Hand-over after the visit to the orthopaedic clinic group.

They need a right above-knee leg prosthesis with a microprocessor-controlled knee, complete from socket to shoe. It is for active wearers of up to 125 kg who walk at changing speeds and go down stairs step over step. They want 200 a year. This is a premium product: function and reliability come before price.

**Loads.** ISO 10328 for a 125 kg wearer: 2,490 N proof load, on the flat foot and at toe-off. On stairs the knee must resist 125 N m of bending moment down to 80° of bend. If power is lost, it must resist bending and not swing free.

**Use.** At least 100° of bend for sitting. Wearers kneel on it. Sweat, rain and splashes are normal. One charge lasts 24 hours; charging is overnight, without opening the leg. No cable may show outside.

**Size.** The first wearer's knee centre is 495 mm above the floor with the shoe on, within 5 mm; the clinic must be able to suit this height to each wearer. To go under trousers, the shin may be at most 80 mm wide and 95 mm deep. The whole leg with socket and shoe may weigh at most 4.2 kg.

**Fitting.** The technician must be able to tilt socket and foot at least 6° each way with a hand key. It must suit the clinics' modular stock:
- four-sided pyramids, 17 mm across the top, flanks at 14°, on a dome of 20 mm radius
- 30 mm tube
- four M6 screws on a 36 mm square at the socket

**Maker.** A precision machining shop that also prints nylon powder and forms sockets over plaster. It will not pay for moulds at this volume, and it has no titanium alloy or 17-4PH stainless.

**Design reasoning**

**What stairs and toe-off ask of the knee**

Two load cases rule the knee. On stairs it must resist 125 N m while it bends. At toe-off the standard's load line passes ahead of the knee and pushes it straight: from 120 mm ahead at 420 mm below the axis to 72 mm ahead at the axis. The lever is 71.5 mm, so 2,490 N makes 178 N m.

First choice: drive the knee or only brake it. A drive that lifts the wearer upstairs gives perhaps 125 N m at 1.6 rad/s, or 200 W. A pack that fits the shin holds 3.7 V × 2 Ah = 7.4 W h, about two minutes of that. So the wearer swings the leg, and the processor sets only a hydraulic resistance. Two small valves do this, one for bending and one for straightening, so neither needs resetting at each reversal.

The damper is a cylinder in the shin, rocking on two trunnions. Its rod is pinned to the thigh piece 26 mm from the knee axis. With that pivot level with the axis and 24 mm behind, the damper would pass dead centre at 88° and then run backwards. I put it 10 mm higher, which moves dead centre to 110.3°, just past the end of the 110° range. The stroke is 37.3 mm.

At 80° the lever is down to 15.9 mm, so 125 N m means 7.85 kN. A 20 mm bore would need 250 bar; a 23 mm bore (415 mm²) needs 189 bar. I take 23 mm. Two spring-loaded balls in the piston relieve it. If they opened at 190 bar, the knee would hold 125.7 N m, which is barely enough. A relief belongs a tenth above its working pressure, so each piston is set on the bench to open between 1.1 × 189 = 208 bar and 228 bar. A bought relief valve in the bore's floor, set to 230 bar, lets out the rod's own volume when both valves are shut.

The cylinder is sized for 270 bar with both reliefs open, 40 bar above the floor valve's setting. Its thinnest pressurised barrel wall is 2.6 mm, at the gland: 27 MPa × 11.7 / 2.6 = 122 MPa, before the raise at the port. Aluminium 7075 yields at about 500 MPa; fatigue at the port is still to be worked out. The rod bears on its eye through a shoulder of only 12 mm². At 270 bar, or 11.2 kN, that is 940 MPa, so rod and eye are stainless 420 hardened to 46 HRC. Of this peak the balls let at most 270 − 208 = 62 bar past the piston, so a rod seal for 250 bar will do.

The oil that the rod displaces goes to a cup under the cylinder, against air at 15 bar. That pressure on the rod also helps the knee straight: 1.5 MPa × 50 mm² × 22.3 mm = 1.7 N m.

**Stops, bearings and valves**

The damper must not take toe-off. The thigh piece's nose lands on a rubber bumper in the frame's bridge, and 1.5° later on the metal. There 8 kN on about 220 mm² is 36 MPa. Two rubber buffers do the same at full bend.

The axle turns in two PTFE-lined bushings, 16 × 6 mm. Even the damper's full 11.2 kN gives only 58 MPa. The trunnion bushings work hardest: 5.6 kN on 8 × 5.5 mm is 127 MPa, against some 140 MPa allowed in slow motion, but they rock only about 12°.

Each valve is a rotary tap turned by a 10 mm gear motor, 1.5 W at 16:1. It runs at 3,600°/s, so 90° takes 25 ms. Two opposed rows of ports keep the oil from pushing the tap sideways, and a snap ring over its bearing takes the end thrust. The motor's rated 0.012 N m therefore meets seal and bearing friction, which I still have to measure. Only its fit seals the shut tap: each brass body is honed to its own tap for 0.02 mm of play.

**Where the shin's depth goes**

From back to front I stack valves, cylinder, control board and battery. The skin comes to 69 mm wide and 83 mm deep. Bolted side plates could carry all this, but both axle seats and both trunnion seats must stay in line. I mill the frame from one 7075 block and bore each pair through. At 200 a year that beats a casting, which would need machining at the same places.

Covers, side caps, screw caps, battery tray and board housing are printed in PA12, so none needs a mould. The front cover is solid where one kneels, and three ribs carry the load to the bridge. With 125 kg on one knee that is 1,230 N on 225 mm², or 5.5 MPa.

**From the frame down to the floor, and up to the socket**

Under the frame sits a turned load module with strain gauges inside. At the frame's foot toe-off makes 2,490 N × 87 mm = 217 N m. Four M5 screws of class 12.9 draw the joint shut with 32 kN. With the wearer's 2.5 kN it opens only at 34.5 kN × 7.8 mm = 269 N m. That leaves a fifth of the preload for scatter in tightening, which must be measured.

The 30 × 2 mm tube is sawn to suit the wearer, here 90 mm. Its worst section lies just above the receiver's spigot: 237 N m / 1,109 mm³ = 214 MPa of bending, and 15 MPa more from the axial load, in 7075.

At the ankle the moment is 258 N m. If one alignment screw takes it all, it presses with 258 / 0.0255 = 10 kN on a tip of 32 mm². That is over 300 MPa, and more when tilted. Both pyramids and the tube receiver are therefore stainless 420, tempered to 27 HRC and nickel plated against sweat. Each joint tilts 7° each way on four M8 set screws with a 4 mm key.

The socket is PETG drawn over the wearer's plaster model. Resin beds it on a milled plate, and casting tape ties the two together. Foot springs, foot cover, shoe, liner, suction valve, bearings, seals, check valves, motors and battery are bought.

**Leads, assembly and service**

All leads run within the shin's outline. The rod's gauge lead rolls in a loop of 11 mm radius in a pocket beside the cylinder, so it bends gently over the stroke. The battery, charging socket, angle sensor and load module plug in through the frame's front window, with slack for the rocking damper.

The damper is built, filled under vacuum and set on the bench. The thigh piece goes into the frame's fork, the axle sleeve is pressed through, and the key bolt is tightened through a hole in the frame's foot. Load module and bushing supports follow. The damper goes in from behind and is held by its trunnions, which have M4 threads for a puller, and by the pivot pin. Then come battery, plugs and covers. A fingernail notch opens each cover. Tube, foot and socket go on last, and are aligned.

**Against the hand-over note**

Three changes named below are still missing from the model that follows, and all hold up its release: the flap over the gauge lead, the battery's extra room and the valve motors' splash cover.

- 125 N m down to 80°: to be tested. The lowest bench setting, 208 bar, gives 138 N m at 80°, a tenth more than needed. But shut taps leak: I estimate a yield of 5 to 22°/s under 125 N m, depending on oil temperature. If that proves too fast, the taps need less play.
- Past 80° braking fades, to 51 N m at 100° and none at 110°. This comes of a short lever that fits the shin. The clinics have yet to say whether it will do, also when power is lost.
- 2,490 N proof load: the tube's 229 MPa at toe-off, and 15 MPa on the flat foot with the load along the tube, stand against a yield of about 500 MPa. Sums for frame, pyramids and the standard's 3 million cycles are missing and must come first. The whole leg is to be tested to ISO 10328.
- Bend of 100°: met, 110°.
- Changing walking speeds: not shown. The valves turn in 25 ms, but how the processor sets them has to be settled and tried.
- Power loss: a 220 mF capacitor drives the bending valve shut. That takes about 22 mC, and a 0.7 V drop gives 150 mC. To be tested.
- 24 hours: 2,000 mAh allows 83 mA on average. The electronics' supply is sized for 60 mA, which leaves little for the motors, 23 mA. Their mean draw must be reckoned before release, also for an aged pack. To be tested.
- Overnight charging without opening: met, about 7 h for 2,000 mAh at 0.3 A, through a sealed socket below the front cover. No cable shows outside: missed at one place. None leaves the shin, but the calf cover is open at the top to let the socket swing in, and some 40 mm of the rod's gauge lead can be seen there from behind. A soft rubber flap on the calf cover must close that opening; whether it folds clear of rod and lead at full bend has to be tried.
- Kneeling: low stress by calculation, 5.5 MPa against some 45 MPa for printed PA12; to be tested. Sweat and splashes: lid, plug cap and plating are there, and a waterproof vent film, 8 mm wide, covers the beeper's 4 mm port in the lid, which would otherwise let water on to the board. It is backed with polyester fleece, as glue doesn't hold on bare PTFE; to be tested. The valve motors and their sensors stand unsealed under the calf cover's opening and need a splash cover.
- Knee height 495 mm: met, 494 mm, and the tube's length suits it to others.
- Shin 80 × 95 mm: met, 69 × 83 mm, axis caps included.
- 4.2 kg: estimated at 3.5 kg, though a sum of the pieces comes nearer 3.7 kg. To be weighed.
- Tilt of 6°: met, 7° at both joints. Pyramids, 30 mm tube and 36 mm pattern: met.
- 200 a year without moulds, titanium or 17-4PH: met. Price: not costed.

One tight spot remains: at full bend the board's lid swings to about 1 mm from the battery. The pack swells with age and could catch fire if the lid pressed on it, so tray and front cover must move forward by the swelling that its maker states; the shin has 95 − 83 = 12 mm of depth to spare.

design.py (build123d, millimetres) builds the pieces and their assembly, and ends with product, the parts list, where each made piece names the folder of its shop programs. Part 1 of 3:

FILE: design.py
"""Right above-knee leg with a microprocessor-controlled hydraulic knee: socket, knee unit, tube, foot and shoe."""

import math
from functools import cache
from itertools import accumulate
from typing import NamedTuple

from build123d import *


# ---------------------------------------------------------------- the leg as it stands
ANKLE_HEIGHT = 169  # floor to the centre of the ankle dome
SHIN_LENGTH = 327  # that centre to the knee axis
SHIN_LEAN = 6  # the foot stands ahead of the knee
TOE_OUT = 8
TUBE_AHEAD = 5  # of the knee axis
KNEE_DOME = (10, 0, 14.5)  # centre of the upper dome, from the knee axis
KNEE_RANGE, CUSHION = 110, 1.5  # rubber meets at both ends of the range, and metal so many degrees later
ALIGN_RANGE = 7
PROOF_LOAD, TOE_OFF = 2490, ((120, 0, -420), (72, 0, 0))  # ISO 10328 for a wearer of 125 kg, and its line through the forefoot, from the knee axis

# ---------------------------------------------------------------- modular four-sided pyramid on its dome, from the dome's centre
DOME_R, DOME_D = 20, 36
DOME_FOOT = 8.7
PYRAMID_FOOT, PYRAMID_TOP, PYRAMID_ROOT = 18, 30, 2.5
PYRAMID_WIDE, PYRAMID_CORNERS, FLANK = 17, 20, 14
GRIP_D, GRIP_LONG, GRIP_HEIGHT = 8, 14, 24.5  # the set screws, which keep 5 of thread at the end of the range, and where they meet the flanks
SEAT_R, SEAT_MOUTH = DOME_R + 0.03, 12.6  # hollow seat of a receiver
WINDOW, WINDOW_R = 25, 6.5

# ---------------------------------------------------------------- socket; rows are z, rear, front, half width, widest at, fullness behind and in front, slope down to the inner side
SOCKET_ROWS = [(z, x - r, x + r, r, x, n, n, slope) for z, x, r, n, slope in [
    (44, 6, 24, 3, 0), (52, 7, 29.5, 2.7, 0), (66, 9.5, 39, 2.2, 0), (78, 11, 46.5, 2, 0), (95, 12, 51, 2, 0), (120, 15, 55.5, 2, 0), (150, 19.5, 60, 2, 0), (180, 23.5, 65, 2, 0), (210, 26.5, 70, 2, 0),
    (250, 29, 76, 2.1, 6), (282, 30, 78.5, 2.6, 14), (302, 30, 81.5, 2.8, 16), (312, 30, 85.5, 2.8, 16), (324, 30, 94, 2.8, 16)]]  # four-sided and flared at the top
BRIM_Z, BRIM_SLOPE, BRIM_R = 312, SOCKET_ROWS[-1][-1], 1.5  # high outside, low at the seat
WRAP, WRAP_LAP, WRAP_TOP, WRAP_SLOPE = 1.5, 0.6, 214, 7.5
WRAP_LAPS = [(68, 7, 3), (84, 14, -4), (122, 16, 10), (164, 15, 3)]  # overlaps of the tape: height, width, slope
TAPES, TAPE_Z, TAPE_LEAN = [(-23, 0, 1.2), (-5, 40, 0.7)], (220, 280), 10  # two strips overlap on the outer side: rear, front, how far they stand out
SOCKET_END, SOCKET_END_R = 66, 16  # under the wrap
SOCKET_WALL, LINER_WALL, LINER_OVER = 4, 3, 8
LINER_SEAL, LINER_LIP = (130, 140), 0.4  # the sealing band above the valve, and how far the socket squeezes it
SUCTION_AT, SUCTION_D = (12, 46, 100), 14  # on the inner side
PLATE_THICK, PLATE_BORE = 6, 24
ANCHOR_NECK, ANCHOR_FLANGE = (45, 4, 7.5), (54, 12, 4)  # side, corner radius, height: the tape is wound into the groove under the flange
BOLT_SQUARE = 36  # four-hole socket pattern, M6
RECEIVER_SIDE, RECEIVER_R, RECEIVER_TOP, RECEIVER_RIM = 50, 7, 31, 1.5
NOTCH_WIDE, NOTCH_FACE, NOTCH_FLOOR, NOTCH_R = 17, 19, 15.8, 3.5
SOCKET_FOOT = KNEE_DOME[2] + RECEIVER_TOP
PLATE_TOP = SOCKET_FOOT + PLATE_THICK
ANCHOR_HIGH = PLATE_THICK + ANCHOR_NECK[2] + ANCHOR_FLANGE[2]
RECEIVER_SEAT = 21  # under the M6 heads

# ---------------------------------------------------------------- knee, from its axis
UPPER_PIVOT = (-24, 10)
LOWER_PIVOT = (-5, -122)
THIGH_HALF, LUG_R = 20, 7.5
SLOT_HALF, SLOT_FLOOR = 6.2, -13
THIGH_TOP, THIGH_FOOT, THIGH_CHAMFER = KNEE_DOME[2] + DOME_FOOT, -16, 0.8
BRIDGE_Z = (-33, -17)  # the frame's bridge is both stops
NOSE_LAND = [tuple(Vector(x, BRIDGE_Z[1]).rotate(Axis.Z, CUSHION))[:2] for x in (16.5, 29)]  # lies flat on the bridge's top when the bumper is pressed in
LUG_SLOPE, LUG_END = KNEE_RANGE + CUSHION - 90, UPPER_PIVOT[0] - LUG_R  # the lugs' undersides lie flat on the bridge's back when the buffers are pressed in
LUG_TIP = LUG_R * math.tan(math.radians(45 - LUG_SLOPE / 2))
LUG_ROOT = UPPER_PIVOT[1] - LUG_TIP - (SLOT_FLOOR - LUG_END) * math.tan(math.radians(LUG_SLOPE))
THIGH_OUTLINE = [(28.5, THIGH_TOP, 1.5), (-9, THIGH_TOP, 3), (LUG_END, UPPER_PIVOT[1] + LUG_TIP, LUG_R - 0.2), (LUG_END, UPPER_PIVOT[1] - LUG_TIP, LUG_R - 0.2), (SLOT_FLOOR, LUG_ROOT, 6.5),
                 (-9, THIGH_FOOT, 8), (12, THIGH_FOOT, 6.5), (*NOSE_LAND[0], 6.5), (*NOSE_LAND[1], 1.5)]
SPIGOT, SPIGOT_R, SPIGOT_DEEP = (26, 22), 6.5, 8  # clocks the pyramid
KEY_BOLT, KEY_SEAT = (8, 35), -9  # holds the pyramid, and secures the sleeve by its flat
AXLE_D, AXLE_HALF, AXLE_BORE = 16, 26, 9
AXLE_PRESS, AXLE_SEAT_HALF = 0.035, 19  # the sleeve carries the angle sensor's magnet, and so is pressed into the thigh piece
KEY_FLAT, KEY_WIDE = KNEE_DOME[0] - 4.3, 9
MAGNET_FACE = 24.2
FORK_HALF, REBATE_HALF, CHEEK_SEAT, CHEEK_R = 20.5, 25.5, 26.5, 18.5
PILOT_D, SUPPORT_D, SUPPORT_FLANGE, SUPPORT_BOSS, SUPPORT_PCD = 24.5, 34.4, 1.7, 5, 29.5
LEAD_ANGLE, LEAD_SLOT = -60, 2  # way of the angle sensor's lead
CAP_SEAT_D, SIDE_CAP_TOP, AXIS_CAP_D = 34.8, 6.5, 18
CAP_THREAD = 3
AXLE_BUSH, AXLE_BUSH_AT = (AXLE_D, 18, 6, 24), THIGH_HALF + 0.1  # bore, outside, length, flange
PIN_D = 8

# ---------------------------------------------------------------- shin: one skin, from which frame and covers are cut
SHIN_ROWS = [(-186, -15, 25, 20.5, 5, 2, 2), (-174, -20.5, 30, 23, 5, 2.1, 2.1), (-158, -26, 34, 26.5, 5, 2.2, 2.2), (-135, -31, 38, 29.5, 4, 2.4, 2.3),
             (-105, -35.5, 41.5, 32, 3, 2.6, 2.3), (-75, -38.5, 43.5, 34, 2, 2.8, 2.3), (-45, -39, 44, 34.5, 1, 2.8, 2.4), (-15, -36, 42.5, 33.5, 0, 2.8, 2.7),
             (5, -35, 39.5, 32.5, 0, 3, 3), (15, -34, 36.5, 31.5, 0, 3, 3), (25, -32, 31, 28.5, 0, 3, 3)]
FRAME_FOOT, FRAME_TOP, COVER_TOP = -183, 20, 17
REAR_SEAM = [(-13.7, -12.4), (-8.8, -20.5), (-5.4, -34), (-3.2, -51), (-1.2, -74), (0.3, -98), (0.6, -120), (-2.5, -139.5), (-7.5, -154.5), (-13.5, -163.5), (-21, -168.5), (-34, -171)]
FRONT_SEAM = [(29.5, 24), (32.5, 10), (34, -4), (32.5, -15), (26.5, -20.5), (18.5, -23), (11.5, -27), (9, -34), (10.5, -42.5), (16.5, -55.5), (24.5, -70.5), (29, -82.5),
              (30, -95), (30, -108), (31, -121), (35, -129), (46, -133)]
CALF_NOTCH = [(-18.5, -9.5), (-18.3, -18), (-19, -30), (-20.7, -43.5), (-24, -54), (-29.5, -62), (-35, -65.5), (-44, -67)]
REAR_LEDGE = [(-13, -8), (-13, -130, 8), (2, -144), (6, -144), (6, -8)]  # under the calf cover
FRONT_LEDGE_X = 26
COVER_WALL, SEAM_GAP = 1.8, 0.3
CALF_CLIPS, FRONT_CLIPS, CLIP_D, CLIP_BARB = [(-8, -58), (-6.5, -100)], [(21, -36.5), (21.5, -54)], 4, 0.7
CALF_FLANK, FRONT_FLANK = 65, 40  # the calf cover spreads more easily, so its studs hold by a steeper flank
CALF_NAIL, FRONT_NAIL, NAIL_R = (2.5, -79), (8.5, -46.5), 5.5  # notches for a finger nail, on the inner side
KNEE_PAD_X, KNEE_PAD_Z, KNEE_RIBS, KNEE_RIB = 35, (-33, 12), (-14, 0, 14), 5  # the front cover is solid where one kneels, and its ribs bear on the bridge
POCKET_FLOOR, POCKET_FILLET = 27.5, 4
POCKET_OUTLINE = [(FORK_HALF, -50, 7.5), (FORK_HALF, -141, 20), (15.5, -164, 7.5)]  # half of it: y, z, radius
BRIDGE_X = Vector(*UPPER_PIVOT).rotate(Axis.Z, KNEE_RANGE + CUSHION).X + LUG_R  # the bridge's back is the flexion stop
# Bumper and buffers are squeezed 15 % at most, and then fill three quarters of their seats. The nose's land bears toe-off: 180 N m is 8 kN on its 220 mm2, and none in the damper.
RUBBER, RUBBER_SEAT = 4, 3.4  # thickness, and depth of the seats
BUMPER, BUMPER_SEAT, BUMPER_X = (20, 9), (24, 11.5), 24.5
BUFFER_D, BUFFER_SEAT, BUFFER_Y, BUFFER_Z = 6, 7.5, 13.5, -23.5
BAY_FOOT, BAY_R, FORK_R = -121, 3.5, 1
BRIDGE_FRONT, BRIDGE_HALF, BOLT_WAY_X, BOLT_WAY_WIDE = 32.5, 20, 17.5, 14  # the way lets the key bolt past the bridge
LEAD_TUNNEL, LEAD_TUNNEL_Y = 6.5, 28.8  # the angle sensor's plug passes it
CHANNEL_WIDE, CHANNEL_DEEP, CHANNEL_END = 14, 2, -148  # for the leads that run up the pocket's floor
CHARGE_AT = (35.5, 0, -139)  # seat of the charging socket
PLUG_OVAL, PLUG_SEAT, PLUG_Z = (14, 11.5), 20.7, -173.5
CLOCKING_SCREW, CLOCKING_Z = (5, 6), -176  # under the oval caps
CELL, CELL_AT = (10.5, 34.4, 53), (27.2, -61.8)  # 103450 pack with its protection board: its back and its middle
TRAY_WALL, TRAY_BACK, TRAY_DEEP, TRAY_LEAD_IN, TRAY_SCREW = 1.3, 1, 6, 0.8, (23, -45)
TRAY_BACK_END = -68.5  # below it, the board's lid swings in at the flexion stop
CELL_LEAD_Y = -10  # where the leads leave the pack's lower end

# ---------------------------------------------------------------- damper, from its lower pivot
# Its lever is 22 at the straight knee, 26 at 30 degrees, 23 at 60, 16 at 80 and 11 at 90: 208 bar hold 193, 224, 197, 138 and 97 N m there.
# A duct from behind the rod seal to the compensation chamber is left out: the seal bears the rod side's pressure
DAMPER_LENGTH = math.dist(UPPER_PIVOT, LOWER_PIVOT)
DAMPER_LEAN = math.degrees(math.atan2(LOWER_PIVOT[0] - UPPER_PIVOT[0], UPPER_PIVOT[1] - LOWER_PIVOT[1]))
STROKE = DAMPER_LENGTH - math.hypot(*LOWER_PIVOT) + math.hypot(*UPPER_PIVOT)
BORE, ROD_D, BARREL_D = 23, 8, 28.6
SKIRT_END, BLOCK_FOOT, BLOCK_STEP, BORE_FLOOR, DECK, BARREL_TOP = -22, -13, -3, 7, 21, 70
BORE_TOP, GLAND_SEAT, BORE_LEAD_IN = 53.4, 23.4, 30  # the rod side's port opens into the gland's wider seat, where the piston's seal passes clear of it
NUT_ROOM = (12, 4.5)  # in the bore's floor
BLOCK_HALF, BLOCK_FRONT, BLOCK_REAR, BASE_REAR = 19.3, 22.5, -23, -20.5
GALLERY_X, RIB_R = 17.5, 4.7
VALVE_X, VALVE_Y, VALVE_D, TAP_D = -15.5, 11.8, 9, 5
TAP_PLAY, TAP_LEAD_IN = 0.02, 0.3  # only its fit seals the shut tap: each body is honed to its own tap, and they stay a pair
VALVE_FOOT, VALVE_LONG, FEED_Z, RETURN_Z, RETURN_X, ROD_SIDE_Z = 1, 12.6, 8.5, -9, -14, 55.5
FLEXION_FEED_Y, EXTENSION_FEED_Y = -8, 15
PORTS, PORT_ROW = [(1.5, 0, -1.5), (1.5, 0, 1.5), (0.8, 14, 0), (0.5, 36, 0.6)], 12  # graded row: diameter, angle, height over the feed; and its middle. The tap's land laps it by 15 degrees a side
TAP_FLATS, TAP_FLAT_TOP, SEAL_LAND, STEM_D, STEM_FLAT, STEM_TOP = 3.5, 11.3, 3.4, 3, 1.1, 26.3
VALVE_BEARING, VALVE_COLLAR, STOP_FLOOR = (7, 3), (7.4, 10, 4), 1  # 683; the collar's bore, outside and height, and the floor of its window
BEARING_SUNK, SNAP_RING, SNAP_GROOVE = 1.4, (5.3, 7.3, 0.8), 0.9  # the oil pushes the tap out, and an SB 7 ring holds its bearing: bore, groove diameter, thickness
BODY_SEAL, BODY_GROOVE = (7, 1), (7.4, 12, 13.5)  # between the feed and the open air
COLLAR_FLAT, LEDGE_PLAY, LEDGE_THICK, LEDGE_REAR = 4.2, 0.1, 3, -17.7  # the motor bridge's ledges lie in the collars' flats, and keep the bodies from rising and turning
CHECK, PLUG, CORE_PLUG = (6, 7), (4, 3), (6, 2.4)
COUPLING_D, COUPLING_LONG, COUPLING_HUB, COUPLING_SCREWS, STOP_SCREW = 7, 10.7, 4.3, (2.3, 8.7), (2, 5)
VALVE_MAGNET, MAGNET_FLAT = (6, 8, 2.5), 2.5
BRIDGE_PLATE, PILLAR_HALF, PILLAR_REAR, BRIDGE_SCREW_X = (32, 36), 6, -21.5, -18
DOWEL, DOWELS = (2, 6), [(-19.3, -3.9), (-19.3, 3.9)]
MOTOR_D, MOTOR_LONG, MOTOR_SHAFT, MOTOR_PILOT, MOTOR_NOSE = 10, 31, 2, (8, 1), 3.8
VALVE_TURN = 90  # between the ends of the collar's window, where the stop screw meets them
VALVE_SHUT = VALVE_TURN / 2  # each tap opens clockwise from here, smallest port first
GLAND_AT, GLAND_LONG, GLAND_D, WIPER_D = 56, 16.5, 26.6, 15
GLAND_NOTCHES, GLAND_NOTCH = 16, (2, 9.5, 1.5)  # width, inner end, depth
BACK_UP_THICK, BACK_UP_SCARF = 1, (30, 0.1)  # the ring on the air side of the gland's O-ring keeps it out of the gap at 250 bar; its cut's angle and width
GLAND_RECESS, ROD_GUIDE, OVERTRAVEL = (18.6, 1.5), (10, 6), 1.1  # the rod needs 0.6 of the overtravel when the bumper is pressed in
PISTON_D, PISTON_THICK, PISTON_HUB = 22.7, 7.7, (8, 0.8)  # only glide ring and guide band touch the bore
PISTON_GROOVE, BAND_GROOVE, GLIDE_RING = (18.1, 1.3, 3.5), (19.9, 4.4, 6.9), (21.1, BORE, 2)  # diameter, from and to; the ring's bore, outside and width
# Overload: two shims float on the piston's hub, lean on the stop washer's boss and press two balls on their ports with 290 N/mm each. The balls lift at 218 bar; 125 N m need 189 at 80 degrees.
# 0.01 of preload is 9 bar: each piston is tried on the bench, and its setting shim is chosen for 208 to 228 bar.
BALL_D, BALL_POCKET, PORT_D, PORT_Y, SHIM_PRELOAD = 3, 3.4, 2, 7, 0.24  # the shims are drawn flat, with the balls so far in them
SMALL_SHIM, LARGE_SHIM, SHIM_BORE, SETTING_SHIM = (14, 0.3), (18, 0.4), 8.3, 0.2
STOP_D, STOP_THICK, STOP_BORE, STOP_BOSS = 14, 1.3, 5.1, (9.2, 0.35)
RELIEF_VALVE, RELIEF_X = (6, 13), -8  # in the bore's floor: with both taps shut, it lets the rod's own volume out to the compensation chamber at 230 bar
ROD_AT = GLAND_AT + GLAND_RECESS[1] - OVERTRAVEL
STOP_AT = ROD_AT - STOP_THICK
SHIMS_AT = STOP_AT - SMALL_SHIM[1] - LARGE_SHIM[1]
PISTON_AT = STOP_AT - SETTING_SHIM - PISTON_HUB[1] - PISTON_THICK
BALL_AT = SHIMS_AT + SHIM_PRELOAD - BALL_D / 2
EYE_R, EYE_LONG, EYE_THICK, EYE_BUSH, RING_AT, RING_D = 7.5, 23, 12, 10, -11, 7
ROD_LONG, ROD_STEM, ROD_STUD = DAMPER_LENGTH - EYE_LONG - ROD_AT, 15.6, 7.5
# The gauges' lead leaves their potting into a clamp on the eye, and rolls in a loop in a pocket of the board carrier, in whose throat its other end is glued.
GAUGE_LEAD, LEAD_OUT, LEAD_BENDS = 1, -12.5, (3, 5)  # diameter, height on the eye, radii in potting and clamp
HORN_THICK, HORN_FOOT, HORN_PLATE, HORN_SCREW_X = 3, -20, (13, 5, 1.5), 4
LOOP_Y, LOOP_R, LOOP_Z = 17.3, 11, 56  # its plane, its radius, and its middle at the straight knee, which sinks by half the stroke
LOOP_ROOM, LOOP_WALL, LOOP_REAR, LOOP_FLOOR, LOOP_TOP, LOOP_THROAT = 1.8, 1, -1.5, 25, 72, (57, 61)
# The extension assist is air at 15 bar under the separator: 1.7 N m at the straight knee and 2.5 at 60 degrees, against 0.7 of the seals.
CUP_SIZE, CUP_BORE, CUP_LONG, CUP_FLOOR, CUP_FLATS, AIR_VALVE = 25, 19, 27, 4, (19, 3), (6, 0.75)
SEPARATOR_THICK, AIR_RECESS = 9, (13.5, 7.5)
SEPARATOR_GAP = 3  # 0.85 ml of oil, half for cold and half for leakage; a pin through the air valve's hole sets it while the damper is filled
SEPARATOR_TRAVEL = CUP_LONG - CUP_FLOOR - SEPARATOR_THICK - SEPARATOR_GAP
TRUNNION_BUSH, TRUNNION_LONG, TRUNNION_SEAT, TRUNNION_HOLE = (PIN_D, 10, 5.5, 15), 16, 10, 7.94
BOARD, BOARD_Z, CARRIER_THICK = (36, 70, 1), 17, 1.2
BOARD_HOLES = [(x, y) for y in (-26, 0) for x in (-14.5, 14.5)]  # on the board
LID_WALL, LID_HIGH, LID_SEAT, LID_BOSS = 1, 4.1, 1.6, 6
WELL, WELL_AT, BOOT_WALL, BOOT_TOP = (22, 16, 6.5), -4, 1, 9  # the lid's collar round the latching plugs, and the cap on it
VIBRATOR, VIBRATOR_AT = (8, 2.7), (12, 8.6)
BEEPER_AT, SOUND_PORT, VENT_FILM = (4.4, 18.4), 4, (8, 0.3)  # the film is stuck over the port and keeps water out
RESERVE, RESERVE_AT = (21, 14, 2.2), (0, -26.6)
SOCKETS, SOCKET_MOUTH = {"J1": (5, -11), "J2": (4, 0), "J4": (5, 11)}, 30.5  # under the lid: ways, place along the top edge
LATCHES, LATCH_HIGH = {"BT1": (5, -4.15, 1), "J6": (3, 5.4, 1), "J5": (4, -3.55, -1), "J7": (2, 4.75, -1)}, 7.3  # in the collar: ways, place, upper or lower row
LATCH_ROW = 3.7

# ---------------------------------------------------------------- load module, tube and foot
TUBE_D, TUBE_WALL = 30, 2  # modular 30 mm tube
MODULE_SPIGOT, MODULE_NECK, MODULE_STEP, MODULE_D = 10, 35, -15, 38  # from the frame's foot
MODULE_SEAM = (37.2, -16.6, -15.7)
# Four screws draw the module's shoulder on the frame's foot with 32 kN: it stays shut up to 270 N m, against 217 at the proof load. The spigot only centres it, and its flats square the gauges to the knee.
MODULE_SCREW, MODULE_ROOF, MODULE_FLAT = (5, 25), -6, (14.2, 3)  # the flats' distance from the axis, and their foot
MODULE_SCREWS = [(x, y) for x in (-4.5, 4.5) for y in (-7.7, 7.7)]
SPIGOT_PRESS = 0.04  # the tube's spigot is pressed in with retaining compound
TUBE_STOP, CLAMP_AT, CLAMP_HIGH, SLEEVE_D = -19, -34, 15, 34
GAUGE_BORE, PORT_Z, SLIT, SLIT_TOP = 28, -11.5, 2, -24
LEAD_BORE, LEAD_BORE_X = 8, KNEE_DOME[0] - TUBE_AHEAD  # for the gauges' plug, and in the frame for the key bolt's key too
CLAMP_D, CLAMP_SCREW_X, CLAMP_LUG, CLAMP_ROOT = 39, -21.2, (10, 5), 16
TUBE_RECEIVER_D, TUBE_MOUTH, TUBE_COLLAR, TUBE_SEAT, WINDOW_TOP = 38, 11.8, (33.5, 31), 35, 31.8
TUBE_SPIGOT, TUBE_BORE, SPIGOT_BORE = 40, 26.2, 20  # the tube is bored for the spigot
TUBE_LONG = SHIN_LENGTH + FRAME_FOOT + TUBE_STOP - TUBE_SEAT
ADAPTER_HALF, ADAPTER_REAR, ADAPTER_FRONT, ADAPTER_TOP, ADAPTER_RIM = 19, -17, 11, 6, 37.6  # from the dome's centre
ADAPTER_STEP, TAIL_FRONT, TAIL_END, TAIL_ROOT, FOOT_BOLTS = -25, -5, -53, 4, (-11, -43)
HOLLOW, HOLLOW_AT = (11, 21), (11.5, 6.5)  # four lighten the adapter from behind
KEEL_THICK, KEEL_HALF = 8, 21
KEEL = [(-25, 173, 2.5), (-25, 51.5, 60), (58, 28, 60), (112, 20, 100), (163, 14.5), (163, 17), (112, 24.5, 100), (58, 34, 55), (-17, 57.5, 54), (-17, 173)]  # under the collar
HEEL_LEAF = [(100, 21.75), (66, 26.8), (30, 26, 120), (-25, 19, 60), (-46, 18.5), (-46, 14.5), (-25, 14.5, 60), (30, 21.5, 120), (66, 22.8), (100, 18.5)]
SHOE_ROWS = [(-2, -59, 176, 43, 95, 3, 2.2), (10, -65, 186, 47, 95, 3, 2.2), (22, -67, 186, 46, 92, 3, 2.2), (32, -68, 176, 44.5, 80, 2.9, 2.2), (42, -68, 152, 43, 60, 2.8, 2.2),
             (54, -67, 122, 42, 35, 2.6, 2.1), (70, -65, 91, 40, 12, 2.4, 2), (90, -61, 67, 38, 0, 2.3, 2), (110, -55, 50, 37, -4, 2.3, 2), (130, -52, 38, 36, -6, 2.3, 2), (152, -50, 27, 34, -8, 2.3, 2)]
SOLE, LEATHER, PANEL, LACE, COVER_FOAM, COVER_RIM = 8, 2.2, 1.2, 2, 4, 117
COLLAR, PIPING = [(-80, 120), (-50.5, 120), (-49, 92, 1.5), (-35, 118, 8), (-12, 128, 30), (20, 133, 20), (60, 124)], 3.5  # with a notch each side of the heel
COLLAR_TAB = [(14, 136), (24.5, 101, 1.5), (33.4, 124), (33.4, 136)]
QUILT, TOE_SEAMS, TOE_RAYS, QUARTER_SEAMS, QUARTER_SLOPE = (1, 0.6), (100, 128, 154), (14, 36, 55), (95, 70, 45), 15  # width and depth; x; degrees off the middle; heights
TONGUE_HALF, TONGUE_SPAN = 19, (118, 147)
LINING_FRONT, LINING_SPAN, GATHER, GATHERS = -15, (118, 129), (3, 7), range(-75, 76, 15)  # a gather's width and depth; degrees off the heel
EYELETS, EYELET_HALF, EYELET_D, EYESTAY_HALF = [(52, 104), (66, 88), (78, 77), (90, 67), (102, 59), (114, 53)], 18, 5.5, 33
KNOT, KNOT_R, LACE_WIDE = (63, -4, 96), 5, 3.5
LACE_ENDS = [[(64, 98), (54, 78), (53, 55), (66, 28)], [(64, 98), (69, 75), (74, 56), (80, 37)]]  # they hang down the outer side
STRAP = [(34, 124), (60, 124), (60, 104), (44, 98), (-4, 30), (-24, 30), (26, 104)]
COUNTER = [(-90, 30), (-62, 30), (-62, 68), (-37, 72, 10), (-31, 125), (-90, 125)]


# ================================================================ sketching helpers
def rounded(points):
    """A face through corners (x, y) or (x, y, radius)."""
    ends = []
    for a, b, c in zip(points[-1:] + points[:-1], points, points[1:] + points[:1]):
        corner = Vector(*b[:2])
        back, on = (Vector(*a[:2]) - corner).normalized(), (Vector(*c[:2]) - corner).normalized()
        r, half = b[2] if len(b) > 2 else 0, math.radians(back.get_angle(on)) / 2
        reach = r / math.tan(half) if r else 0
        ends.append((corner + back * reach, r and corner + (back + on).normalized() * (r / math.sin(half) - r), corner + on * reach))
    edges = []
    for (start, crown, end), following in zip(ends, ends[1:] + ends[:1]):
        if isinstance(crown, Vector):
            edges.append(Edge.make_three_point_arc(start, crown, end))
        edges.append(Edge.make_line(end, following[0]))
    return upward(Face(Wire(edges)))


def upward(face):
    return face if face.normal_at().Z > 0 else -face


def beside(curve, *corners):
    """The face between a smooth curve and the straight lines that close it."""
    path = [curve[-1], *corners, curve[0]]
    return upward(Face(Wire([Edge.make_spline([Vector(*p) for p in curve]), *(Edge.make_line(a, b) for a, b in zip(path, path[1:]))])))


def shifted(curve, by):
    """The curve's points moved to the left of its run."""
    runs = [Vector(*curve[min(k + 1, len(curve) - 1)]) - Vector(*curve[max(k - 1, 0)]) for k in range(len(curve))]
    return [(x - by * run.Y / run.length, y + by * run.X / run.length) for (x, y), run in zip(curve, runs)]


def half_section(profile):
    """A turned piece's half section through (radius, z); a third number is the radius of the arc that leads there, positive anticlockwise."""
    edges = []
    for a, b in zip(profile[-1:] + profile[:-1], profile):
        start, end = Vector(*a[:2]), Vector(*b[:2])
        if len(b) > 2:
            chord = end - start
            rise = b[2] - math.copysign(math.sqrt(b[2] ** 2 - chord.length ** 2 / 4), b[2])
            edges.append(Edge.make_three_point_arc(start, (start + end) / 2 + Vector(chord.Y, -chord.X).normalized() * rise, end))
        else:
            edges.append(Edge.make_line(start, end))
    return Plane.XZ * Face(Wire(edges))


def ring(bore, outside, z0, z1):
    return [(bore / 2, z0), (outside / 2, z0), (outside / 2, z1), (bore / 2, z1)]


def groove(r, d, z0, z1):
    """The corners of a groove of diameter d in a round of radius r."""
    return [(r, z0), (d / 2, z0), (d / 2, z1), (r, z1)]


def middle(of_groove):
    return (of_groove[1] + of_groove[2]) / 2


def across(face, half=100):
    """A side outline, drawn out to both sides."""
    return Solid.extrude(Plane.XZ.offset(-half) * face, (0, -2 * half, 0))


def slab(z0, z1, side=600):
    return Solid.make_box(side, side, z1 - z0, Plane((-side / 2, -side / 2, z0)))


def between(x, y, z):
    return Solid.make_box(x[1] - x[0], y[1] - y[0], z[1] - z[0], Plane((x[0], y[0], z[0])))


def polar(r, angle):
    return r * math.cos(math.radians(angle)), r * math.sin(math.radians(angle))


def even(rows, count):
    """Rows at even steps, on curves that pass through the given ones and never overshoot them."""
    steps = [math.hypot(b[0] - a[0], max(abs(v - u) for u, v in zip(a[1:4], b[1:4]))) for a, b in zip(rows, rows[1:])]
    rates = [[(v - u) / h for u, v in zip(a, b)] for a, b, h in zip(rows, rows[1:], steps)]
    slopes = [rates[0], *([2 * p * q / (p + q) if p * q > 0 else 0 for p, q in zip(a, b)] for a, b in zip(rates, rates[1:])), rates[-1]]
    starts, out = [0, *accumulate(steps)], []
    for i in range(count):
        s = i * starts[-1] / (count - 1)
        k = max(j for j in range(len(steps)) if starts[j] <= s)
        t, h = (s - starts[k]) / steps[k], steps[k]
        out.append([(1 + 2 * t) * (1 - t) ** 2 * a + t * (1 - t) ** 2 * h * p + t * t * (3 - 2 * t) * b + t * t * (t - 1) * h * q
                    for a, b, p, q in zip(rows[k], rows[k + 1], slopes[k], slopes[k + 1])])
    return out


def level_section(z, rear, front, half, mid, full_rear, full_front, slope=0, count=20):
    points = []
    for k in range(count):
        c, s = polar(1, 360 * k / count)
        n, deep = (full_front, front - mid) if c > 0 else (full_rear, mid - rear)
        r = (abs(c) ** n + abs(s) ** n) ** (-1 / n)
        points.append(Vector(mid + deep * r * c, half * r * s, z - half * r * s * math.tan(math.radians(slope))))
    return Wire([Edge.make_spline([*points, points[0]], [Vector(0, points[1].Y, points[1].Z - z)] * 2, parameters=list(range(count + 1)), scale=False)])


@cache
def hull(rows, inset=0.0, count=14):
    """The smooth solid through level sections, or the one that lies inset inside it."""
    rows, sections = even(rows, count), []
    for k, (z, rear, front, half, *rest) in enumerate(rows):
        a, b = rows[max(k - 1, 0)], rows[min(k + 1, count - 1)]
        less = [inset * math.hypot(1, (b[i] - a[i]) / (b[0] - a[0])) for i in (1, 2, 3)]
        sections.append(level_section(z, rear + less[0], front - less[1], half - less[2], *rest))
    return Solid.make_loft(sections)


def shin_skin(inset=0.0):
    return hull(tuple(SHIN_ROWS), inset)


def socket_skin(inset=0.0):
    more = 1 + inset / 85  # inner sections are fuller and steeper, so that the wall keeps its thickness in corners and flare
    return hull(tuple((*row[:5], *(2 + (n - 2) * more for n in row[5:7]), row[7] * more) for row in SOCKET_ROWS), inset, 20)


def shoe_skin(inset=0.0):
    return hull(tuple(SHOE_ROWS), inset, 18)


class Drilled(NamedTuple):
    """A hole: d to depth, ending in the drill's point unless flat; tapped or reamed to reach; its mouth sunk at 90 degrees."""
    at: tuple
    along: tuple
    d: float
    depth: float
    tap: float = 0
    ream: float = 0
    reach: float = 0
    pitch: float = 0
    sink: float = 0
    flat: bool = False

    def solid(self):
        r, wide = self.d / 2, (self.tap or self.ream or self.d) / 2
        mouth = [(self.sink / 2, 0), (wide, self.sink / 2 - wide)] if self.sink else [(wide, 0)]
        step = [(wide, self.reach), (r, self.reach)] if wide > r else []
        tip = self.depth + (0 if self.flat else r / math.tan(math.radians(59)))
        return Plane(self.at, z_dir=self.along) * Solid.revolve(half_section([(0, 0), *mouth, *step, (r, self.depth), (0, tip)]), 360, Axis.Z)

    def thread(self, begins=0):
        start, end = (list(Vector(self.at) + Vector(self.along).normalized() * depth) for depth in (begins, self.reach))
        return {"male": False, "d": self.tap, "pitch": self.pitch or COARSE[self.tap], "from": start, "to": end}


COARSE = {2: 0.4, 2.5: 0.45, 3: 0.5, 4: 0.7, 5: 0.8, 6: 1, 8: 1.25}
UP, DOWN, AHEAD, BACK, LEFT, RIGHT = (0, 0, 1), (0, 0, -1), (1, 0, 0), (-1, 0, 0), (0, 1, 0), (0, -1, 0)
SIDES = (-1, 1)


def tapped(at, along, size, reach, pitch=0, **more):
    lead = pitch or COARSE[size]
    return Drilled(at, along, round(size - lead + 0.001, 2 if size <= 3 else 1), reach + 2 * lead, tap=size, reach=reach, pitch=pitch, **more)


def drill(holes):
    for hole in holes:
        add(hole.solid(), mode=Mode.SUBTRACT)


def hexagon(flats):
    return rounded([polar(flats / math.sqrt(3), 60 * k) for k in range(6)])


def box_outline(length, width, r):
    return rounded([(x * length / 2, y * width / 2, r) for x, y in ((1, 1), (-1, 1), (-1, -1), (1, -1))])


def turned(profile):
    with BuildPart() as piece:
        revolve(half_section(profile), Axis.Z)
    return piece.part


# ================================================================ pyramids and receivers
POST_R = PYRAMID_CORNERS / 2
DOME = [(DOME_D / 2, DOME_FOOT), (POST_R, math.sqrt(DOME_R ** 2 - POST_R ** 2), DOME_R), (POST_R, PYRAMID_TOP), (0, PYRAMID_TOP)]
SEAT_RIM = math.sqrt(SEAT_R ** 2 - TUBE_MOUTH ** 2)


def flank_at(z):
    return PYRAMID_WIDE / 2 - (PYRAMID_TOP - z) * math.tan(math.radians(FLANK))


def cut_flanks():
    side = rounded([(flank_at(PYRAMID_FOOT), PYRAMID_FOOT, PYRAMID_ROOT), (DOME_R, PYRAMID_FOOT), (DOME_R, PYRAMID_TOP + 1), (flank_at(PYRAMID_TOP + 1), PYRAMID_TOP + 1)])
    with PolarLocations(0, 4):
        add(across(side, DOME_R), mode=Mode.SUBTRACT)


def grip_line(k):
    """Where set screw k meets the upright pyramid, and the way out along the screw."""
    out, down = polar(1, FLANK)
    return Vector(*polar(flank_at(GRIP_HEIGHT), 90 * k), GRIP_HEIGHT), Vector(*polar(out, 90 * k), -down)


def grip_holes(lengths):
    lines = [(*grip_line(k), length) for k, length in enumerate(lengths)]
    return [tapped(tuple(tip + out * length), tuple(-out), GRIP_D, length - 1.5) for tip, out, length in lines]


def cut_window(top):
    extrude(box_outline(WINDOW, WINDOW, WINDOW_R), top, mode=Mode.SUBTRACT)


PYRAMID_BASE = DOME_FOOT - SPIGOT_DEEP
KNEE_PYRAMID_HOLE = tapped((0, 0, PYRAMID_BASE), UP, 8, 12.8, sink=8.6)


def make_knee_pyramid():
    with BuildPart() as piece:
        revolve(half_section([(0, DOME_FOOT), *DOME]), Axis.Z)
        cut_flanks()
        extrude(Plane.XY.offset(DOME_FOOT) * box_outline(SPIGOT[0] - 0.06, SPIGOT[1] - 0.06, SPIGOT_R), -SPIGOT_DEEP)
        chamfer(piece.edges().group_by(Axis.Z)[0], 0.5)
        drill([KNEE_PYRAMID_HOLE])
    return piece.part


BOLT_PLACES = [(x * BOLT_SQUARE / 2, y * BOLT_SQUARE / 2) for x in SIDES for y in SIDES]
RECEIVER_BOLT_HOLES = [h for x, y in BOLT_PLACES for h in (
    Drilled((x, y, SEAT_MOUTH), UP, 6.6, RECEIVER_TOP - SEAT_MOUTH + 1), Drilled((x, y, SEAT_MOUTH), UP, 10.6, RECEIVER_SEAT - SEAT_MOUTH, flat=True))]
RECEIVER_GRIPS = grip_holes((20, 14, 20, 14))


def notches():
    return [Pos(0, side * (NOTCH_FACE + 10)) * box_outline(NOTCH_WIDE, 20, NOTCH_R) for side in SIDES]


def make_socket_receiver():
    with BuildPart() as piece:
        extrude(Plane.XY.offset(SEAT_MOUTH) * box_outline(RECEIVER_SIDE, RECEIVER_SIDE, RECEIVER_R), RECEIVER_TOP - SEAT_MOUTH)
        chamfer(piece.edges().group_by(Axis.Z)[0], RECEIVER_RIM)
        for notch in notches():
            extrude(Pos(0, 0, NOTCH_FLOOR) * notch, RECEIVER_TOP, mode=Mode.SUBTRACT)
        Sphere(SEAT_R, mode=Mode.SUBTRACT)
        cut_window(RECEIVER_TOP + 1)
        drill(RECEIVER_BOLT_HOLES + RECEIVER_GRIPS)
    return piece.part


TUBE_PLUG_R, TUBE_END = (TUBE_BORE + SPIGOT_PRESS) / 2, TUBE_SEAT + TUBE_SPIGOT
TUBE_RECEIVER = [(SEAT_RIM, TUBE_MOUTH, -SEAT_R), (TUBE_RECEIVER_D / 2 - 1.5, TUBE_MOUTH), (TUBE_RECEIVER_D / 2, TUBE_MOUTH + 4), (TUBE_RECEIVER_D / 2, 27), (TUBE_COLLAR[0] / 2, TUBE_COLLAR[1]),
                 (TUBE_COLLAR[0] / 2, TUBE_SEAT - 0.8), (TUBE_COLLAR[0] / 2 - 0.8, TUBE_SEAT), (TUBE_PLUG_R, TUBE_SEAT),
                 (TUBE_PLUG_R, TUBE_END - 1), (TUBE_PLUG_R - 0.6, TUBE_END), (SPIGOT_BORE / 2, TUBE_END), (SPIGOT_BORE / 2, math.sqrt(SEAT_R ** 2 - SPIGOT_BORE ** 2 / 4))]
TUBE_RECEIVER_GRIPS = grip_holes((14,) * 4)


def make_tube_receiver():
    with BuildPart() as piece:
        revolve(half_section(TUBE_RECEIVER), Axis.Z)
        cut_window(WINDOW_TOP)
        drill(TUBE_RECEIVER_GRIPS)
    return piece.part


LEAN, RIM_UNDERSIDE = Rot(0, -SHIN_LEAN, 0), 8.2
ADAPTER_HEAD = [(0, ADAPTER_TOP), (ADAPTER_RIM / 2, ADAPTER_TOP), (ADAPTER_RIM / 2, DOME_FOOT - 0.8), *DOME]
ADAPTER_HOLES = [tapped((front, 0, z), BACK, 8, front - ADAPTER_REAR + 2.5) for front, z in zip((ADAPTER_FRONT, TAIL_FRONT), FOOT_BOLTS)]
ADAPTER_HOLLOWS = [Drilled((ADAPTER_REAR, y * HOLLOW_AT[0], FOOT_BOLTS[0] + z * HOLLOW_AT[1]), AHEAD, *HOLLOW) for y in SIDES for z in SIDES]


def make_foot_adapter():
    """Dome and pyramid lean with the shin, so that the foot stands flat in the middle of the alignment range."""
    with BuildPart() as head:
        revolve(half_section(ADAPTER_HEAD), Axis.Z)
        cut_flanks()
    with BuildPart() as piece:
        side = [(ADAPTER_REAR, DOME_R), (ADAPTER_REAR, TAIL_END), (TAIL_FRONT, TAIL_END), (TAIL_FRONT, ADAPTER_STEP, TAIL_ROOT), (ADAPTER_FRONT, ADAPTER_STEP), (ADAPTER_FRONT, DOME_R)]
        extrude(Plane.XZ * rounded(side), ADAPTER_HALF, both=True)
        fillet(piece.edges().filter_by(Axis.X).group_by(Axis.Z)[0], 8)
        add(LEAN * slab(ADAPTER_TOP, 2 * DOME_R), mode=Mode.SUBTRACT)
        add(LEAN * head.part)
        add([between((-30, ADAPTER_REAR), (-30, 30), (0, DOME_R)), between((ADAPTER_FRONT, 30), (-30, 30), (0, RIM_UNDERSIDE))], mode=Mode.SUBTRACT)
        drill(ADAPTER_HOLES + ADAPTER_HOLLOWS)
    return piece.part


# ================================================================ socket
def under_brim(higher=0):
    return Pos(0, 0, BRIM_Z + higher) * Rot(-BRIM_SLOPE, 0, 0) * slab(-400, 0)


SUCTION_HOLE = Drilled(tuple(Vector(SUCTION_AT) + Vector(0, 12, 0)), RIGHT, SUCTION_D, 20)


@cache
def cup(inset):
    """The socket's shape with its round end, so far under its outer face."""
    with BuildPart() as piece:
        add(socket_skin(WRAP + inset) & slab(SOCKET_END + inset, 400))
        fillet(piece.edges().group_by(Axis.Z)[0], SOCKET_END_R - inset)
    return piece.part


def make_socket():
    with BuildPart() as piece:
        add(cup(0))
        add(under_brim(), mode=Mode.INTERSECT)
        add(cup(SOCKET_WALL), mode=Mode.SUBTRACT)
        fillet(piece.faces().filter_by(GeomType.PLANE).sort_by(Axis.Z)[-1].edges(), BRIM_R)
        drill([SUCTION_HOLE])
    return piece.part


def make_socket_wrap():
    with BuildPart() as piece:
        add(socket_skin())
        for height, wide, slope in WRAP_LAPS:
            add(socket_skin(-WRAP_LAP) & Pos(0, 0, height) * Rot(0, slope, 0) * slab(0, wide))
        add((Pos(KNEE_DOME[0], 0, WRAP_TOP) * Rot(0, WRAP_SLOPE, 0) * slab(-300, 0)) & slab(PLATE_TOP, 400), mode=Mode.INTERSECT)
        add(socket_skin(WRAP - 0.18) & slab(SOCKET_FOOT + ANCHOR_HIGH, 400), mode=Mode.SUBTRACT)
        add(Pos(KNEE_DOME[0], 0, SOCKET_FOOT) * anchor(), mode=Mode.SUBTRACT)
        drill([SUCTION_HOLE])
    return piece.part


def make_socket_tape():
    foot, top = TAPE_Z
    back = (top - foot) * math.tan(math.radians(TAPE_LEAN))
    with BuildPart() as piece:
        for rear, front, thick in TAPES:
            strip = rounded([(rear, foot), (front, foot), (front - back, top), (rear - back, top)])
            add(socket_skin(WRAP - thick) & Solid.extrude(Plane.XZ * strip, (0, -100, 0)))
        add(socket_skin(WRAP - 0.18), mode=Mode.SUBTRACT)
    return piece.part


def make_socket_bond():
    """Resin putty beds the round end on the plate; it bears the push, and the wrap the pull."""
    with BuildPart() as piece:
        add(socket_skin(WRAP) & slab(SOCKET_FOOT + ANCHOR_HIGH, SOCKET_END + 3))
        add(cup(-0.4) & slab(SOCKET_END - 0.05, 400), mode=Mode.SUBTRACT)
    return piece.part


def make_liner():
    """It lies over the flare and stands above the brim; its sealing band shuts the room from which the valve lets the air out."""
    with BuildPart() as piece:
        add(cup(SOCKET_WALL + 0.05))
        add(socket_skin(WRAP + SOCKET_WALL - LINER_LIP) & slab(*LINER_SEAL))
        add(under_brim(LINER_OVER), mode=Mode.INTERSECT)
        add(cup(SOCKET_WALL + LINER_WALL), mode=Mode.SUBTRACT)
    return piece.part


def make_suction_valve():
    return turned([(1, 1.5), (SUCTION_D / 2 - 0.1, 1.5), (SUCTION_D / 2 - 0.1, 7.8), (10, 7.8), (10, 10), (8, 12), (1, 12)])


PLATE_HOLES = [tapped((x, y, 0), UP, 6, 12) for x, y in BOLT_PLACES]


def anchor():
    """Foot, neck and flange; the tape that fills the square groove and the notches holds it against pull and twist."""
    foot = 0
    with BuildPart() as piece:
        for side, r, high in ((RECEIVER_SIDE, RECEIVER_R, PLATE_THICK), ANCHOR_NECK, ANCHOR_FLANGE):
            extrude(Plane.XY.offset(foot) * box_outline(side, side, r), high)
            foot += high
        for notch in notches():
            extrude(notch, ANCHOR_HIGH, mode=Mode.SUBTRACT)
    return piece.part


def make_socket_plate():
    with BuildPart() as piece:
        add(anchor())
        drill([Drilled((0, 0, 0), UP, PLATE_BORE, ANCHOR_HIGH + 1), *PLATE_HOLES])
    return piece.part


# ================================================================ knee pivot
PIN_SHANK = THIGH_HALF + 14  # it bears for 7 in the far lug
THIGH_AXLE_HOLE = Drilled((0, -THIGH_HALF, 0), LEFT, 15.5, 2 * THIGH_HALF + 2, ream=AXLE_D, reach=2 * THIGH_HALF + 1, sink=AXLE_D + 1)
PIN_MOUTH = (UPPER_PIVOT[0], -THIGH_HALF, UPPER_PIVOT[1])
THIGH_PIN_HOLES = [tapped(PIN_MOUTH, LEFT, 5, 2 * THIGH_HALF + 1.6), Drilled(PIN_MOUTH, LEFT, PIN_D - 0.2, PIN_SHANK, ream=PIN_D, reach=PIN_SHANK - 0.5, sink=PIN_D + 0.6, flat=True)]
BOLT_MOUTH = (KNEE_DOME[0], 0, BRIDGE_Z[1])
THIGH_BOLT_HOLES = [Drilled(BOLT_MOUTH, UP, 14, KEY_SEAT - BOLT_MOUTH[2], flat=True), Drilled(BOLT_MOUTH, UP, 8.2, 34)]

def make_thigh_piece():
    with BuildPart() as piece:
        extrude(Plane.XZ * rounded(THIGH_OUTLINE), THIGH_HALF, both=True)
        chamfer(piece.faces().filter_by(Axis.Y).edges(), THIGH_CHAMFER)
        add(between((-40, SLOT_FLOOR), (-SLOT_HALF, SLOT_HALF), (-30, 30)), mode=Mode.SUBTRACT)
        extrude(Pos(KNEE_DOME[0], 0, THIGH_TOP) * box_outline(*SPIGOT, SPIGOT_R), -SPIGOT_DEEP - 0.5, mode=Mode.SUBTRACT)
        drill([THIGH_AXLE_HOLE, *THIGH_PIN_HOLES, *THIGH_BOLT_HOLES])
    return piece.part


def make_extension_bumper():
    with BuildPart() as piece:
        with BuildSketch():
            SlotOverall(*BUMPER, rotation=90)
        extrude(amount=RUBBER)
    return piece.part


def make_flexion_buffer():
    with BuildPart() as piece:
        with BuildSketch():
            Circle(BUFFER_D / 2)
        extrude(amount=RUBBER)
    return piece.part


AXLE_R, AXLE_SEAT_R, AXLE_WEB, MAGNET_SEAT = AXLE_D / 2 - 0.02, (AXLE_D + AXLE_PRESS) / 2, (5, 18), MAGNET_FACE - 3
AXLE_SEAT = [(AXLE_R, -THIGH_HALF), (AXLE_SEAT_R, -AXLE_SEAT_HALF), (AXLE_SEAT_R, AXLE_SEAT_HALF), (AXLE_R, THIGH_HALF)]
AXLE_SLEEVE = [(AXLE_BORE / 2, -AXLE_HALF), (AXLE_R - 0.5, -AXLE_HALF), (AXLE_R, -AXLE_HALF + 0.8), *AXLE_SEAT, (AXLE_R, AXLE_HALF - 0.8), (AXLE_R - 0.5, AXLE_HALF), (5, AXLE_HALF), (5, MAGNET_FACE),
               (3.03, MAGNET_FACE), (3.03, MAGNET_SEAT), (AXLE_WEB[0] / 2, MAGNET_SEAT), (AXLE_WEB[0] / 2, AXLE_WEB[1]), (AXLE_BORE / 2, AXLE_WEB[1])]


def make_axle_sleeve():
    with BuildPart() as piece:
        revolve(half_section(AXLE_SLEEVE), Axis.Z)
        add(between((KEY_FLAT, AXLE_D), (-AXLE_D, AXLE_D), (-KEY_WIDE / 2, KEY_WIDE / 2)), mode=Mode.SUBTRACT)
    return piece.part


SUPPORT_END, PILOT_R, SENSOR_SEAT = AXLE_BUSH_AT + 1 - CHEEK_SEAT, PILOT_D / 2 - 0.01, (8.1, 1.5)
SUPPORT = [(9.3, SUPPORT_END), (PILOT_R - 0.4, SUPPORT_END), (PILOT_R, SUPPORT_END + 0.4), (PILOT_R, 0), (SUPPORT_D / 2, 0), (SUPPORT_D / 2, SUPPORT_FLANGE), (7, SUPPORT_FLANGE),
           (7, SUPPORT_BOSS - 0.4), (6.6, SUPPORT_BOSS), (CAP_THREAD / 2, SUPPORT_BOSS), (CAP_THREAD / 2, SENSOR_SEAT[1]), (SENSOR_SEAT[0] / 2, SENSOR_SEAT[1]), (SENSOR_SEAT[0] / 2, 0), (9, 0), (9, SUPPORT_END + 0.3)]
SUPPORT_ANGLES = [45 + 90 * k for k in range(4)]
SUPPORT_HOLES = [Drilled((*polar(SUPPORT_PCD / 2, a), SUPPORT_FLANGE), DOWN, 2.7, SUPPORT_FLANGE + 0.3) for a in SUPPORT_ANGLES]
LEAD_SLOT_FROM, LEAD_SLOT_FLOOR = 4.3, -0.3


def make_bushing_support():
    with BuildPart() as piece:
        revolve(half_section(SUPPORT), Axis.Z)
        with BuildSketch(Plane.XY.offset(LEAD_SLOT_FLOOR)):
            SlotCenterPoint((SUPPORT_D / 2, 0), (LEAD_SLOT_FROM, 0), LEAD_SLOT)
        extrude(amount=SUPPORT_BOSS + 1, mode=Mode.SUBTRACT)
        drill(SUPPORT_HOLES)
    return piece.part


SIDE_CAP = [(7.1, 3.3), (SUPPORT_D / 2 + 0.05, 3.3), (SUPPORT_D / 2 + 0.05, 4.8), (AXIS_CAP_D / 2 + 1, SIDE_CAP_TOP, 30), (4.1, SIDE_CAP_TOP), (4.1, SUPPORT_BOSS), (7.1, SUPPORT_BOSS)]
CAP_STUD, CAP_RELIEF = -4.5, (2.3, -1.5, -0.6)
AXIS_CAP = [(0, CAP_STUD), (CAP_THREAD / 2 - 0.3, CAP_STUD), (CAP_THREAD / 2, CAP_STUD + 0.3), *groove(CAP_THREAD / 2, *CAP_RELIEF)[:3], (4, CAP_RELIEF[2]), (4, 0), (AXIS_CAP_D / 2, 0), (AXIS_CAP_D / 2, 1), (AXIS_CAP_D / 2 - 0.5, 1.5), (0, 1.5)]
KEY_SOCKETS = {"axis cap": (1.5, 1.5, 1.1), "pivot pin": (3, 0, 3)}  # across flats, top, depth


def cut_key_socket(flats, top, deep):
    drill([Drilled((0, 0, top), DOWN, flats, deep + 0.3)])
    extrude(Plane.XY.offset(top) * hexagon(flats), -deep, mode=Mode.SUBTRACT)


def make_side_cap():
    return turned(SIDE_CAP)


def make_axis_cap():
    with BuildPart() as piece:
        revolve(half_section(AXIS_CAP), Axis.Z)
        cut_key_socket(*KEY_SOCKETS["axis cap"])  # for a 1.5 mm key
    return piece.part


PIN_R, PIN_LONG, PIN_RELIEF = PIN_D / 2 - 0.015, 2 * THIGH_HALF, (3.8, -PIN_SHANK - 1.5, -PIN_SHANK)
PIVOT_PIN = [(0, -PIN_LONG), (1.9, -PIN_LONG), (2.5, 0.6 - PIN_LONG), *groove(2.5, *PIN_RELIEF)[:3], (PIN_R - 0.4, -PIN_SHANK), (PIN_R, 0.8 - PIN_SHANK), (PIN_R, -0.4), (PIN_R - 0.4, 0), (0, 0)]
TRUNNION_R = PIN_D / 2 - 0.01  # a plain pin without a step: pressed into the cylinder, it turns in the frame's bushing
TRUNNION = [(0, 0), (TRUNNION_R - 0.4, 0), (TRUNNION_R, 0.8), (TRUNNION_R, TRUNNION_LONG - 0.3), (TRUNNION_R - 0.3, TRUNNION_LONG), (0, TRUNNION_LONG)]
PULLER_THREAD = tapped((0, 0, TRUNNION_LONG), DOWN, 4, 4)


def make_pivot_pin():
    with BuildPart() as piece:
        revolve(half_section(PIVOT_PIN), Axis.Z)
        cut_key_socket(*KEY_SOCKETS["pivot pin"])
    return piece.part


def make_trunnion():
    with BuildPart() as piece:
        revolve(half_section(TRUNNION), Axis.Z)
        drill([PULLER_THREAD])
    return piece.part


# ================================================================ frame and covers
def behind_seam(gap=0.0):
    seam = shifted(REAR_SEAM, -gap)
    return beside(seam, (-60, seam[-1][1]), (-60, 0), (-25, 0))


def ahead_of_seam(gap=0.0):
    seam = shifted(FRONT_SEAM, gap)
    return beside(seam, (60, seam[-1][1]), (60, seam[0][1]))


@cache
def frame_band():
    """The side of the frame that stays in view between the covers."""
    with BuildSketch() as band:
        add(rounded([(0, CHEEK_R), (16, FRAME_TOP, 40), (50, FRAME_TOP), (50, FRAME_FOOT), (-30, FRAME_FOOT), (-30, REAR_SEAM[0][1]), (0, REAR_SEAM[0][1])]))
        add([behind_seam(), ahead_of_seam()], mode=Mode.SUBTRACT)
        Circle(CHEEK_R + 0.02)
    return band.sketch.face()


def ledges():
    """The thinner parts of the sides, which run on under the covers."""
    return [rounded(REAR_LEDGE), rounded([(7, -15), (7, -80), (FRONT_LEDGE_X, -80), (FRONT_LEDGE_X, -15)])]


def pocket_outline():
    return rounded([*POCKET_OUTLINE, *((-y, z, r) for y, z, r in reversed(POCKET_OUTLINE))])


def frame_side_holes(side):
    inward, at = (0, -side, 0), lambda x, y, z: (x, side * y, z)
    screws = [polar(SUPPORT_PCD / 2, LEAD_ANGLE + a) for a in SUPPORT_ANGLES]
    return [*(tapped(at(x, CHEEK_SEAT, z), inward, 2.5, CHEEK_SEAT - FORK_HALF + 1) for x, z in screws),
            *(Drilled(at(x, REBATE_HALF, z), inward, CLIP_D, 1.5, flat=True) for x, z in CALF_CLIPS + FRONT_CLIPS)]


FRAME_TRAY_HOLES = [tapped((FRONT_LEDGE_X, side * TRAY_SCREW[0], TRAY_SCREW[1]), BACK, 2.5, 5.7) for side in SIDES]
FRAME_LEAD_HOLE = Drilled((polar(33, LEAD_ANGLE)[0], LEAD_TUNNEL_Y, polar(33, LEAD_ANGLE)[1]), (polar(-1, LEAD_ANGLE)[0], 0, polar(-1, LEAD_ANGLE)[1]), LEAD_TUNNEL, 17)
FRAME_TRUNNION_HOLE = Drilled((LOWER_PIVOT[0], -REBATE_HALF, LOWER_PIVOT[1]), LEFT, TRUNNION_BUSH[1] - 0.2, 2 * REBATE_HALF + 1, ream=TRUNNION_BUSH[1], reach=2 * REBATE_HALF + 0.3)
CHARGE_HOLES = [tapped(CHARGE_AT, BACK, 8, 7.5, pitch=0.75), Drilled((CHARGE_AT[0] + 4, *CHARGE_AT[1:]), BACK, 11, 4, flat=True)]
BUMPER_AT = Pos(BUMPER_X, 0, BRIDGE_Z[1] - RUBBER_SEAT)
BUFFER_SEATS = [Drilled((BRIDGE_X, side * BUFFER_Y, BUFFER_Z), AHEAD, BUFFER_SEAT, RUBBER_SEAT, flat=True) for side in SIDES]
FRAME_FOOT_BORE = Drilled((TUBE_AHEAD, 0, FRAME_FOOT), UP, TUBE_D, MODULE_SPIGOT + 0.3, sink=TUBE_D + 1, flat=True)
FOOT_WEB_AT = FRAME_FOOT + FRAME_FOOT_BORE.depth
FOOT_WEB = POCKET_OUTLINE[-1][1] - FOOT_WEB_AT
FRAME_FOOT_HOLES = [*(tapped((TUBE_AHEAD + x, y, FOOT_WEB_AT), UP, MODULE_SCREW[0], FOOT_WEB + 2) for x, y in MODULE_SCREWS), Drilled((TUBE_AHEAD + LEAD_BORE_X, 0, FOOT_WEB_AT), UP, LEAD_BORE, FOOT_WEB + 1)]
CLOCKING_HOLES = [tapped((TUBE_AHEAD, side * PLUG_SEAT, CLOCKING_Z), (0, -side, 0), CLOCKING_SCREW[0], PLUG_SEAT - TUBE_D / 2 + 2) for side in SIDES]


def make_shin_frame():
    with BuildPart() as pocket:
        extrude(Plane.YZ.offset(POCKET_FLOOR) * pocket_outline(), -70)
        fillet(pocket.edges().group_by(Axis.X)[-1], POCKET_FILLET)
    with BuildPart() as piece:
        add(shin_skin())
        add(across(frame_band()), mode=Mode.INTERSECT)
        add([across(ledge, REBATE_HALF) for ledge in ledges()])
        add(pocket.part, mode=Mode.SUBTRACT)
        add(between((-40, BRIDGE_X), (-FORK_HALF, FORK_HALF), (-70, 40)), mode=Mode.SUBTRACT)
        add(between((0, BOLT_WAY_X), (-BOLT_WAY_WIDE / 2, BOLT_WAY_WIDE / 2), (-50, 0)), mode=Mode.SUBTRACT)
        add(between((BOLT_WAY_X, BRIDGE_FRONT), (-BRIDGE_HALF, BRIDGE_HALF), (BRIDGE_Z[0] - BAY_R, BRIDGE_Z[1] + FORK_R)))
        add(between((BRIDGE_FRONT, 50), (-FORK_HALF, FORK_HALF), (-50, 0)), mode=Mode.SUBTRACT)
        for low, high, r in ((BRIDGE_Z[1], 40, FORK_R), (BAY_FOOT, BRIDGE_Z[0], BAY_R)):  # the fork, and under the bridge the bay for battery and plugs
            extrude(Plane.YZ * Pos(0, (low + high) / 2) * box_outline(2 * FORK_HALF, high - low, r), 50, mode=Mode.SUBTRACT)
        with BuildSketch(Plane(BUMPER_AT)):
            SlotOverall(*BUMPER_SEAT, rotation=90)
        extrude(amount=RUBBER_SEAT, mode=Mode.SUBTRACT)
        with BuildSketch(Plane.YZ.offset(POCKET_FLOOR)):
            SlotCenterPoint((0, BAY_FOOT), (0, CHANNEL_END), CHANNEL_WIDE)
        extrude(amount=CHANNEL_DEEP, mode=Mode.SUBTRACT)
        drill([*BUFFER_SEATS, FRAME_FOOT_BORE, *FRAME_FOOT_HOLES, Drilled((0, -40, 0), LEFT, PILOT_D, 80)])
        for side in SIDES:
            drill([Drilled((0, side * 40, 0), (0, -side, 0), CAP_SEAT_D, 40 - CHEEK_SEAT, flat=True), *frame_side_holes(side)])
            with BuildSketch(Plane((TUBE_AHEAD, side * PLUG_SEAT, PLUG_Z), AHEAD, (0, side, 0))):
                SlotOverall(*PLUG_OVAL)
            extrude(amount=10, mode=Mode.SUBTRACT)
        drill([*CLOCKING_HOLES, *FRAME_TRAY_HOLES, FRAME_LEAD_HOLE, FRAME_TRUNNION_HOLE, *CHARGE_HOLES])
    return piece.part
